**Background**

Walkers who travel alone boil water for one meal or drink on a small gas burner. They want a light camping pot with a lid and a folding grip that packs around its own fuel. It is a premium product, chosen for low weight and long life. Cost matters, but less than either of those. It will be sold in a mesh bag that keeps it together in a pack.

**Goals**

- Hold at least 0.75 litres to the brim.
- Weigh no more than 125 g complete.
- Be no more than 120 mm wide when packed.
- Let one hand lift, pour and drink, without the pot swinging sideways. The grip reaches at least 40 mm out from the wall and can be held bare-handed after boiling.
- The grip stays where it is left, yet moves with one finger: under 5 N at its tip.
- Let bare fingers lift the lid while water boils.

**Constraints**

- Volume: 30,000 a year.
- Fuel: 110 g gas canisters, 90 mm in diameter, pack inside under the closed lid. One is essential and two are wanted. A nested pair stands 117 to 127 mm tall, depending on the make.
- Strength: the grip carries 30 N, three times the full pot, without a lasting bend. The lid's lifting point takes a 15 N pull.
- Use: open flame, boiling water, steam, acid food, salt, frost and metal spoons. No coating that can wear off. Food-contact rules apply.
- The pot stands without rocking, does not leak and cannot build up steam pressure.
- Maker: a metal cookware firm with presses, spinning lathes, wire and tube forming, machining, welding, heat treatment and finishing. It buys steel, aluminium and titanium stock, and has regular suppliers of fasteners, plastics, rubber and wood parts.

**Design reasoning**

**What the fuel and the flame ask for**

The canister sets the diameter: 90 mm must slide in easily. The nested pair sets the height, since 0.75 L alone would need only about 105 mm in a bore of 95 mm. The full pot weighs about 10 N. When it hangs from one side, its overhang loads the hinge more than its weight does.

**Tall and narrow, close round the canister**

I choose a wall 96 mm across outside, which leaves a bore of 95.2 mm, and a pot 129 mm high. It holds about 0.91 L to the brim.

The alternative is a wider pot at the 120 mm limit. With the same rim and ledge, its wall would be 108 mm across. At this height it comes to about 131 g, over the limit. Cut down to 0.75 L it is only some 84 mm high and takes one canister, not two.

**Bare titanium, as thin as it can be handled**

Pot and lid together have about 590 cm² of sheet, curls included. In stainless steel only 0.3 mm thick, that is 590 × 0.03 × 7.9 = 140 g before any handle. Aluminium can be light enough, but acid food attacks it bare, and a coat that wears off is ruled out.

Grade 2 titanium needs no coat. At 0.38 mm the two pressings weigh 590 × 0.038 × 4.51 = 101 g. At 0.5 mm they would weigh 133 g and miss the target alone.

**A mouth that seats the lid**

Near the top, the wall steps out over a ledge that slopes 10 degrees, into a mouth of 102.8 mm bore. The lid stands on this ledge, inside the mouth, so it needs no separate ring.

The rim is rolled outward into a curl 2.6 mm across. It turns through 315 degrees, which brings the cut edge against the wall and away from the lips. The rim measures 108 mm outside and is the widest part of the packed pot.

The bottom corner has a 9 mm radius. The middle of the floor is raised 1 mm over a 56 mm circle, so the pot stands on a flat ring and not on a bulge.

**Two handles that brace each other**

A single folding loop on an upright hinge would let the pot swing sideways unless it had a latch. A separate gripper can be lost. I use two wire loops with hinge axes 12.9 mm apart. Each swings out 121.5 degrees, where their bowed sides meet. Squeezed together, they form a triangle with the hinge plate, and the hand itself is the latch.

Each loop reaches about 50 mm from its pivot. Folded, it lies round the wall inside the rim's outline. The lowest wire is 74 mm above the pot's base, well up from the flame.

**A hinge without a hole in the pot**

Rivets would put holes through the wall below the waterline. Instead, one plate of 0.46 mm titanium carries both hinges. It has two upright channels, open at the back, and the pot's wall closes them into bearings 42 mm long. Six spot welds, three on each flange, hold the plate to the wall.

At the 30 N proof load, the overhang gives 30 N × 49.1 mm. The middles of the upper and lower wire ends are 26 mm apart, so the upper ends pull outward on the channels with about 57 N in all. The top pair of welds takes most of this in peel. Whether they and the 0.38 mm wall stand it, once and over years of lifting, isn't shown: it must be worked out and weld samples peeled.

**Friction from the wire itself**

A spring or detent would add pieces next to a flame. The 2.8 mm titanium wire can do the work. Its two ends point at each other in the channel, and the corners above and below wedge 0.87 mm into the channel's ends. This removes end float.

The tip is bent 3 degrees tighter than it sits, so the fitted loop pinches the channel with about 10 N. With a lever of some 45 mm to the tip bend and a section modulus of 2.16 mm³, that is roughly 200 MPa in straight wire, against the 275 MPa yield of annealed grade 2. But the tip bend's 4 mm radius adds about a third at its inside, and at 100 °C the yield is only some 220 MPa. Annealed wire can therefore lose some of its pinch, so the higher yield asked for below must cover this too. The pinch also takes up wear. I estimate that it holds about 0.7 N at the handle's tip, still to be tested.

**A lid that lifts cool and vents itself**

The lid is a shallow inverted pan with its own 2.6 mm curl, 101.9 mm across. It has 0.86 mm of play in the mouth. Only its weight holds it down: 0.2 N over 78 cm² lifts at about 26 Pa, so steam escapes without a vent hole.

A metal loop on top could fold flat, but it would sit in steam and get hot. I use a silicone tab, which bends over in a pack and stands up again. Its foot lies below a slot in the lid and its collar above, so it needs no fastener.

**Made with dies, not on the lathe**

Spinning suits small runs. At about five minutes a pot, 30,000 would take 2,500 hours a year, so dies pay.

- **Pot:** a disc of about 260 mm is some 2.7 times the wall's diameter, too much for one draw. I plan three draws with an anneal, then trim, pickle, curl and blast. The wall therefore only opens toward the mouth, and the undercut rim is rolled last.
- **Lid:** one draw, then the slot is pierced and the edge trimmed, pickled, curled and blasted. The recess has a sloped wall and 2 mm radii.
- **Hinge plate:** a progressive die. The channel sides lean 8 degrees so that they leave the tool.
- **Handles:** a CNC wire former with one program for each hand, then tumbling. Their path is straights and arcs only.
- **Tab:** compression-moulded silicone, parted in the blade's middle plane and post-cured for food.

The tab is bought from a rubber moulder, to our drawing. All else on the pot is made here from stock; there are no screws, rivets or separate springs.

**Handles first, then the weld**

Each wire end lies 16 mm deep in its channel, but the ledge starts less than 5 mm above the plate. The handles could not be sprung in later.

1. Spread each handle and clip it into its channel from the back.
2. Clamp the plate to the wall in a jig that works from the rim, with the handles swung out of the electrodes' way.
3. Weld the middle spot on each flange, then the others. The handles are now captive.
4. Pull the tab through the lid's slot from below until the collar springs out.
5. Set the lid on, fold the handles, and check for friction, leaks and rocking.

**Check against the brief**

| Target | Verdict |
|---|---|
| 0.75 L to the brim | Met: 0.91 L |
| 125 g | Met: about 115 g |
| 120 mm packed width | Met: 108 mm over the rim |
| One canister inside | Met: 95.2 mm bore |
| Two canisters inside | Met: 129.7 mm under the tab's foot |
| One hand, no sideways swing | To be tested: the triangle holds only while the hand keeps the two wires from sliding on each other |
| Grip reaches 40 mm out from the wall | Met: about 50 mm at its tip |
| Bare-handed after boiling | To be tested with the handles swung out; folded, they lie on the hot wall, and the instructions must warn of it |
| Handles stay, under 5 N to move | To be tested: estimate 0.7 N, if the wire keeps its pinch |
| 30 N on the handles | Missed in annealed wire: see below; welds not shown |
| Lid lifted bare-handed at the boil | To be tested |
| 15 N on the tab | To be tested: 0.4 MPa in the neck, but the foot must not fold through |
| No wearing coat | Met: bare titanium |
| Flame, acid, salt, frost, spoons | Bare titanium suits them all; the tab is to be tested over the flame, as silicone lasts only to some 200 °C |
| Food-contact rules | To be tested, silicone above all |
| No steam pressure | Met: loose lid |
| No rocking, no leaks | To be tested on each pot; the wall has no hole |
| Cost | Not costed: dies, titanium and welding must be priced before release |

The tallest canister pair sets the pot's height. At 123 mm, the free height under the tab's foot would be just under 124 mm. A 117 mm pair would fit, but a 127 mm pair would hold the lid 3 to 4 mm off its seat. The pot is therefore 129 mm high, for some 3 g and a deeper draw. That gives 123.7 + 6 = 129.7 mm under the foot, which clears the tallest pair even if a sharp-edged canister rides 1.4 mm up the bottom corner.

The handle friction rests on a coefficient of 0.4. Under 0.3, the holding force falls below 0.5 N.

At 30 N I estimate 300 MPa or more in the wire, depending on the grip, and the pinch can add to it. Fully annealed wire at 275 MPa would not stand that, so the 30 N is missed until a higher yield is part of the wire order. How much higher must be worked out from both stresses at each bend before ordering; the load test then checks it. Harder wire may also crack in the handles' corners, whose inside radius is only 1.4 mm, so a bending trial must show that the same wire can be formed. The model doesn't have this yet: its wire is plain grade 2.

The lid has no lock, so in a pack it relies on the bag.

design.py (build123d, millimetres) builds the pieces and their assembly, and ends with product, the parts list, where each made piece names the folder of its shop programs. Its other words: bodies: what moves as one, the first standing still; joins: how the copies of a body hold; joints: a tree, each at 0 in the pose drawn; holds_by: the pair that keeps a setting, or hand, or load; loose: taken away before the rest moves; stops: copies that meet at the end of a range; order: each copy with the way it comes from, and how far; show: about six seconds of the product at work; carries: the load of its use; yearly: how many are made in a year; spec: the ratings, loads, sizes and flows of such a product; turn: leaves its place by turning.

FILE: design.py
"""Titanium camping pot with a loose lid and two folding wire handles."""

from math import cos, radians, sin, sqrt, tan

from build123d import *


# Pot
SHEET = 0.38  # pot and lid
POT_D = 96  # the bore takes a 90 mm gas canister
POT_H = 129  # a 127 mm pair of canisters fits under the lid tab's foot
RIM_D = 108
HEEL_R = 9
LEDGE_DROP = 4  # from the rim's top to the ledge's outer corner
LEDGE_SLOPE = 10
LEDGE_R = 1.5
CURL_D = 2.6  # rolled edges of pot and lid
CURL_ANGLE = 315  # rolled shut: the cut edge lies against the wall
FLOOR_STEP_D = 56  # keeps the floor from rocking
FLOOR_STEP_H = 1
FLOOR_STEP_RUN = 3
FLOOR_STEP_R = 3

# Lid
LID_D = 97.5
LID_H = 9.6
LID_EDGE_R = 2
RECESS_D = 45
RECESS_FLOOR_D = 39
RECESS_DEPTH = 1.7
RECESS_R = 2
SLOT_PLAY = 0.1  # a side, round the tab's blade
LID_TURN = 21  # the lid sits at any angle
LID_LIFT = 60

# Lid tab
TAB_W, TAB_H = 12, 16
TAB_T = 3
TAB_EDGE_R = 0.8
BUMP_W, BUMP_H, BUMP_Z = 4, 2.4, 8
BUMP_RISE, BUMP_R = 0.4, 0.3
COLLAR_OUT, COLLAR_H = 0.6, 1.5  # a ramp from the blade, all round
FOOT_L, FOOT_W, FOOT_H = 16, 7, 1.5

# Hinge bracket
BRACKET_T = 0.46
BRACKET_H = 42
BRACKET_Z = 98.5  # of its middle
BRACKET_CORNER_R = 2.5
CHANNEL_LEAN = 8  # draft of the channels' sides
CHANNEL_ROOT_R, CHANNEL_CROWN_R = 0.8, 1.2  # inside
PIVOT_ANGLE = 7.5  # to each side of the bracket's middle
FLANGE_FROM, FLANGE_TO = 12, 24  # the angles between which a flange follows the wall
FLANGE_EDGE = 3  # straight, beyond that
WELD_ANGLE, WELD_PITCH = 21.5, 15
WELD_D, WELD_DEPTH = 4, 0.1

# Handles
WIRE_D = 2.8
PIN_PLAY = 0.15  # a side, for a pressed and welded channel
PIN_L = 18  # wire end in the channel
PIN_CHAMFER = 0.3
TIP_OVERBEND = 3  # degrees tighter than it sits: the loop pinches the channel's ends with 10 N and holds 0.7 N at the tip
CORNER_R = WIRE_D
KNEE_ANGLE, KNEE_R = 17, 3  # round the wall, from the pivot to the top of the slope
KNEE_GAP = 0.7  # off the wall, to pass over the bracket's flange
TOP_BOW_AT, TOP_BOW_R = 7, 25  # from the pivot
WRAP_ANGLE = 53  # from the pivot to where the tip lies on the wall
TIP_L, TIP_R = 9.3, 4  # from there to where the two legs would cross
SLOPE_ANGLE = 50
SLOPE_BOW_AT, SLOPE_BOW_R = 15.5, 100  # back from where the tip lies on the wall
LEG_BOW_R = 43
AJAR = 4
OPEN = 121.5  # the two handles meet
SWING = 181  # one handle alone meets the other's hinge corners

POT_R = POT_D / 2
CURL_FLANGE = radians(CURL_ANGLE - 90) * (CURL_D - SHEET) / 2  # the flat flange that is rolled
MOUTH_R = RIM_D / 2 - CURL_D + SHEET  # outside
LEDGE_Z = POT_H - LEDGE_DROP
PIVOT_R = POT_R + PIN_PLAY + WIRE_D / 2
CHANNEL_R = WIRE_D / 2 + PIN_PLAY
CORNER_ENTRY = sqrt(2 * PIN_PLAY * (2 * CORNER_R - WIRE_D - 2 * PIN_PLAY))  # so far a corner enters the channel before it wedges
LOOP_H = BRACKET_H + 2 * (CORNER_R - CORNER_ENTRY)  # both corners are seated, so the handle has no end float
SLOT_L, SLOT_W, SLOT_R = TAB_W + 2 * SLOT_PLAY, TAB_T + 2 * SLOT_PLAY, TAB_EDGE_R + SLOT_PLAY
LID_CURL_AT = LID_D / 2 - SHEET + CURL_D / 2
SEAT_Z = LEDGE_Z - (MOUTH_R - LID_CURL_AT) * tan(radians(LEDGE_SLOPE))  # the ledge's underside below the lid's curl
LID_Z = SEAT_Z + (SHEET + CURL_D / 2) / cos(radians(LEDGE_SLOPE)) - CURL_D / 2
RECESS_Z = LID_H - RECESS_DEPTH


def polar(radius, angle, z=0):
    return Vector(radius * cos(radians(angle)), radius * sin(radians(angle)), z)


def sheet_section(corners, radii, way, curl, flange):
    """Half section of a round pressing, from its outside line. Its edge points up (way 1) or down (-1) and rolls outward."""
    with BuildSketch() as section:
        with BuildLine():
            FilletPolyline(corners, radius=radii)
            offset(amount=SHEET, side=Side.LEFT if way > 0 else Side.RIGHT)
        make_face()
        with BuildLine():
            inner = JernArc(corners[-1], (0, way), CURL_D / 2 - SHEET, -way * curl)
            outer = JernArc(inner @ 0 - (SHEET, 0), (0, way), CURL_D / 2, -way * curl)
            Line(inner @ 0, outer @ 0)
            if flange:
                Polyline(inner @ 1, inner @ 1 + (flange, 0), outer @ 1 + (flange, 0), outer @ 1)
            else:
                Line(inner @ 1, outer @ 1)
        make_face()
    return section.sketch


def make_pot(curl=CURL_ANGLE, flange=0):
    """Drawn cup with a ledge for the lid. Before its rim is rolled, it has a quarter curl and a flat flange."""
    step_r = FLOOR_STEP_D / 2
    ledge_foot = LEDGE_Z - (MOUTH_R - POT_R) * tan(radians(LEDGE_SLOPE))
    corners = [(0, FLOOR_STEP_H), (step_r, FLOOR_STEP_H), (step_r + FLOOR_STEP_RUN, 0), (POT_R, 0),
               (POT_R, ledge_foot), (MOUTH_R, LEDGE_Z), (MOUTH_R, POT_H - CURL_D / 2)]
    with BuildPart() as pot:
        with BuildSketch(Plane.XZ):
            add(sheet_section(corners, [FLOOR_STEP_R, FLOOR_STEP_R, HEEL_R, LEDGE_R, LEDGE_R + SHEET], 1, curl, flange))
        revolve(axis=Axis.Z)
    return pot.part


def make_lid(curl=CURL_ANGLE, flange=0, slot=True):
    """Shallow pressing that stands on its rolled edge, with a slot for the tab in its recess."""
    corners = [(0, RECESS_Z), (RECESS_FLOOR_D / 2, RECESS_Z), (RECESS_D / 2, LID_H), (LID_D / 2, LID_H), (LID_D / 2, CURL_D / 2)]
    with BuildPart() as lid:
        with BuildSketch(Plane.XZ):
            add(sheet_section(corners, [RECESS_R, RECESS_R, LID_EDGE_R], -1, curl, flange))
        revolve(axis=Axis.Z)
        if slot:
            with BuildSketch(Plane.XY.offset(RECESS_Z)):
                RectangleRounded(SLOT_L, SLOT_W, SLOT_R)
            extrude(amount=-SHEET, mode=Mode.SUBTRACT)
    return lid.part


def make_lid_tab():
    """Silicone blade; its collar and foot grip the lid between them. The origin lies on the lid."""
    with BuildPart() as tab:
        # Blade
        with BuildSketch(Plane.XZ):
            Rectangle(TAB_W, TAB_H - TAB_W / 2, align=(Align.CENTER, Align.MIN))
            with Locations((0, TAB_H - TAB_W / 2)):
                Circle(TAB_W / 2)
        extrude(amount=TAB_T / 2, both=True)
        fillet([e for e in tab.edges() if e.center().Z > 0 and abs(e.center().Y) > TAB_EDGE_R], TAB_EDGE_R)
        # Grip bump
        with BuildSketch(Plane.XZ):
            with Locations((0, BUMP_Z)):
                SlotOverall(BUMP_W, BUMP_H)
        extrude(amount=TAB_T / 2 + BUMP_RISE, both=True)
        crowns = tab.faces().filter_by(Axis.Y).sort_by(Axis.Y)
        fillet(crowns[0].edges() + crowns[-1].edges(), BUMP_R)
        # Collar; it starts flush with the blade and so leads itself through the slot
        for height, out in ((0, COLLAR_OUT), (COLLAR_H, 0)):
            with BuildSketch(Plane.XY.offset(height)):
                RectangleRounded(TAB_W + 2 * out, TAB_T + 2 * out, TAB_EDGE_R + out)
        loft(ruled=True)
        # Neck, which fills the slot without pressing on its edge, and foot
        with BuildSketch():
            RectangleRounded(SLOT_L, SLOT_W, SLOT_R)
        extrude(amount=-SHEET)
        with BuildSketch(Plane.XY.offset(-SHEET)):
            SlotOverall(FOOT_L, FOOT_W)
        extrude(amount=-FOOT_H)
        fillet(tab.edges().group_by(Axis.Z)[0], TAB_EDGE_R)
    return tab.part


def bracket_path():
    """Corners and bend radii of the bracket's back, from its middle over one channel to the flange's edge."""
    crown = polar(PIVOT_R, PIVOT_ANGLE) + (CHANNEL_R, 0)
    half_crown = Vector(0, CHANNEL_R * tan(radians(45 - CHANNEL_LEAN / 2)))
    inner_root = crown - half_crown - polar((crown.X - POT_R) / cos(radians(CHANNEL_LEAN)), CHANNEL_LEAN)
    flange = Axis(polar(POT_R, FLANGE_FROM), polar(1, FLANGE_FROM + 90))
    outer_root = flange.intersect(Axis(crown + half_crown, polar(1, -CHANNEL_LEAN)))
    bow = polar(POT_R / cos(radians(FLANGE_TO - FLANGE_FROM) / 2), (FLANGE_FROM + FLANGE_TO) / 2)
    edge = polar(POT_R, FLANGE_TO) + polar(FLANGE_EDGE, FLANGE_TO + 90)
    root_r = CHANNEL_ROOT_R + BRACKET_T
    return ([Vector(POT_R, 0), inner_root, crown - half_crown, crown + half_crown, outer_root, bow, edge],
            [root_r, CHANNEL_CROWN_R, CHANNEL_CROWN_R, root_r, POT_R])


def make_bracket():
    """Plate curved to the wall, with a channel for each handle. The origin lies on the pot's axis."""
    corners, radii = bracket_path()
    with BuildPart() as bracket:
        with BuildSketch():
            with BuildLine():
                FilletPolyline(corners, radius=radii)
                offset(amount=BRACKET_T, side=Side.RIGHT)
            make_face()
        extrude(amount=BRACKET_H / 2, both=True)
        fillet(bracket.faces().sort_by(Axis.Y)[-1].edges().sort_by(SortBy.LENGTH)[:2], BRACKET_CORNER_R)
        mirror(about=Plane.XZ)
        # Six marks that the welding electrodes leave
        dish_r = WELD_D**2 / (8 * WELD_DEPTH)
        dish_at = POT_R + BRACKET_T - WELD_DEPTH + dish_r
        with Locations([polar(dish_at, side * WELD_ANGLE, row * WELD_PITCH) for side in (-1, 1) for row in (-1, 0, 1)]):
            Sphere(dish_r, mode=Mode.SUBTRACT)
    return bracket.part


def handle_path(side):
    """Corners and bend radii of the wire's centre line, about its pivot; side is -1 (left) or 1 (right)."""
    top, bottom = LOOP_H / 2, -LOOP_H / 2
    knee = polar(PIVOT_R + KNEE_GAP, side * KNEE_ANGLE, top) - (PIVOT_R, 0, 0)
    touch = polar(PIVOT_R, side * WRAP_ANGLE, bottom) - (PIVOT_R, 0, 0)
    along = polar(1, side * (WRAP_ANGLE + 90))
    slope_bow = touch - along * SLOPE_BOW_AT + (0, 0, (SLOPE_BOW_AT + TIP_L) * tan(radians(SLOPE_ANGLE)))
    leg_bow = touch - along * PIVOT_R * tan(radians(WRAP_ANGLE / 2))
    pin_y = -side * PIN_PLAY  # the wedged corners press both ends against the channel's far side
    corners = [(0, pin_y, top - PIN_L), (0, pin_y, top), (0, side * TOP_BOW_AT, top), knee, slope_bow,
               touch + along * TIP_L, leg_bow, (0, pin_y, bottom), (0, pin_y, bottom + PIN_L)]
    return [Vector(c) for c in corners], [CORNER_R, TOP_BOW_R, KNEE_R, SLOPE_BOW_R, TIP_R, LEG_BOW_R, CORNER_R]


def make_handle(side):
    """Open wire loop, bowed to the wall; its two ends are the hinge pin."""
    corners, radii = handle_path(side)
    with BuildPart() as handle:
        with BuildLine():
            FilletPolyline(corners, radius=radii)
        with BuildSketch(Plane(corners[0], z_dir=corners[1] - corners[0])):
            Circle(WIRE_D / 2)
        sweep()
        chamfer(handle.faces().filter_by(GeomType.PLANE).edges(), PIN_CHAMFER)
    return handle.part


def make_left_handle():
    return make_handle(-1)


def make_right_handle():
    return make_handle(1)


LEFT_PIVOT = polar(PIVOT_R, -PIVOT_ANGLE, BRACKET_Z)
RIGHT_PIVOT = polar(PIVOT_R, PIVOT_ANGLE, BRACKET_Z)

if __name__ == "__main__":
    assembly = Compound(children=[
        Location((0, 0, 0)) * make_pot(),  # Pot-1
        Location((0, 0, BRACKET_Z)) * make_bracket(),  # Hinge bracket-1
        Location(LEFT_PIVOT, (0, 0, AJAR - PIVOT_ANGLE)) * make_left_handle(),  # Left handle-1
        Location(RIGHT_PIVOT, (0, 0, PIVOT_ANGLE)) * make_right_handle(),  # Right handle-1
        Location((0, 0, LID_Z), (0, 0, LID_TURN)) * make_lid(),  # Lid-1
        Location((0, 0, LID_Z + RECESS_Z), (0, 0, LID_TURN)) * make_lid_tab(),  # Lid tab-1
    ])

TITANIUM = "titanium grade 2"
MATT = {"material": TITANIUM, "finish": "#b0a7a0 bare titanium metal"}
BRIGHT = {"material": TITANIUM, "finish": "#c2bab0 bare titanium metal"}
product = {
    "name": "Titanium camping pot",
    "yearly": 30000,
    "pieces": {
        "Pot": {"folder": "pot", **MATT},
        "Hinge bracket": {"folder": "bracket", **MATT},
        "Left handle": {"folder": "left_handle", **BRIGHT},
        "Right handle": {"folder": "right_handle", **BRIGHT},
        "Lid": {"folder": "lid", **MATT},
        "Lid tab": {"folder": "lid_tab", "material": "silicone", "finish": "#cdc5bc rubber"},  # translucent and post-cured for food
    },
    "bodies": {
        "pot": ["Pot-1", "Hinge bracket-1"],
        "left handle": ["Left handle-1"],
        "right handle": ["Right handle-1"],
        "lid": ["Lid-1", "Lid tab-1"],
    },
    "joins": [
        ["Hinge bracket-1", "Pot-1", "weld"],  # six resistance spot welds
        ["Lid tab-1", "Lid-1", "snap"],  # buttoned in: the soft collar springs out above the slot
    ],
    "joints": [
        # Each range is for one handle with the other folded; opened together they meet at OPEN
        # Each loop pinches its channel; opened, its ends rub on the wall as well
        {"name": "left", "type": "hinge", "on": "pot", "moves": "left handle", "at": list(LEFT_PIVOT), "axis": [0, 0, 1],
         "range": [-AJAR, SWING - AJAR], "holds_by": ["Left handle-1", "Hinge bracket-1"]},
        {"name": "right", "type": "hinge", "on": "pot", "moves": "right handle", "at": list(RIGHT_PIVOT), "axis": [0, 0, -1],
         "range": [0, SWING], "holds_by": ["Right handle-1", "Hinge bracket-1"]},
        # The lid lies loose: it also turns, and may stay on while the handles swing
        {"name": "lift", "type": "slide", "on": "pot", "moves": "lid", "at": [0, 0, LID_Z], "axis": [0, 0, 1], "range": [0, LID_LIFT], "loose": True},
    ],
    "stops": [
        {"joint": "left", "at": -AJAR, "between": ["Left handle-1", "Pot-1"]},
        {"joint": "right", "at": 0, "between": ["Right handle-1", "Pot-1"]},
        {"joint": "left", "at": SWING - AJAR, "between": ["Left handle-1", "Right handle-1"]},
        {"joint": "right", "at": SWING, "between": ["Right handle-1", "Left handle-1"]},
        {"joint": "lift", "at": 0, "between": ["Lid-1", "Pot-1"]},
    ],
    "order": [
        {"put": ["Pot-1"]},
        # The ledge leaves no room to spring the handles in later: each is spread 2 mm and clipped into its channel from behind
        {"group": "hinge", "steps": [
            {"put": ["Hinge bracket-1"]},
            {"put": ["Left handle-1"], "turn": {"at": list(LEFT_PIVOT), "axis": [0, 0, 1], "angle": 90}, "path": [[-9, 0, 0], [0, -40, 0]]},
            {"put": ["Right handle-1"], "turn": {"at": list(RIGHT_PIVOT), "axis": [0, 0, -1], "angle": 90}, "path": [[-9, 0, 0], [0, 40, 0]]}]},
        {"put": ["@hinge"], "from": [1, 0, 0], "travel": 50},  # set by a jig and welded with the handles swung out
        {"group": "cover", "steps": [
            {"put": ["Lid-1"]},
            {"put": ["Lid tab-1"], "from": [0, 0, -1], "travel": 25}]},
        {"put": ["@cover"], "from": [0, 0, 1], "travel": 30},
    ],
    "carries": [{"on": ["Pot-1"], "newtons": 9}],  # full of water
    "spec": {
        "size": [RIM_D, RIM_D, None],
        "grams": 115,
        "loads": [
            # Proof load, together three times the full pot; in use the handles carry it open
            {"on": "Left handle-1", "newtons": 15, "way": [0, 0, 1]},
            {"on": "Right handle-1", "newtons": 15, "way": [0, 0, 1]},
            {"on": "Lid tab-1", "newtons": 15, "way": [0, 0, 1]},  # with the lid held down
        ],
    },
    "show": [
        {"move": {"left": OPEN - AJAR, "right": OPEN}, "seconds": 1.8},
        {"move": {"lift": LID_LIFT}, "seconds": 1.2},
        {"move": {"lift": 0}, "seconds": 1.2},
        {"move": {"left": 0, "right": 0}, "seconds": 1.8},
    ],
}
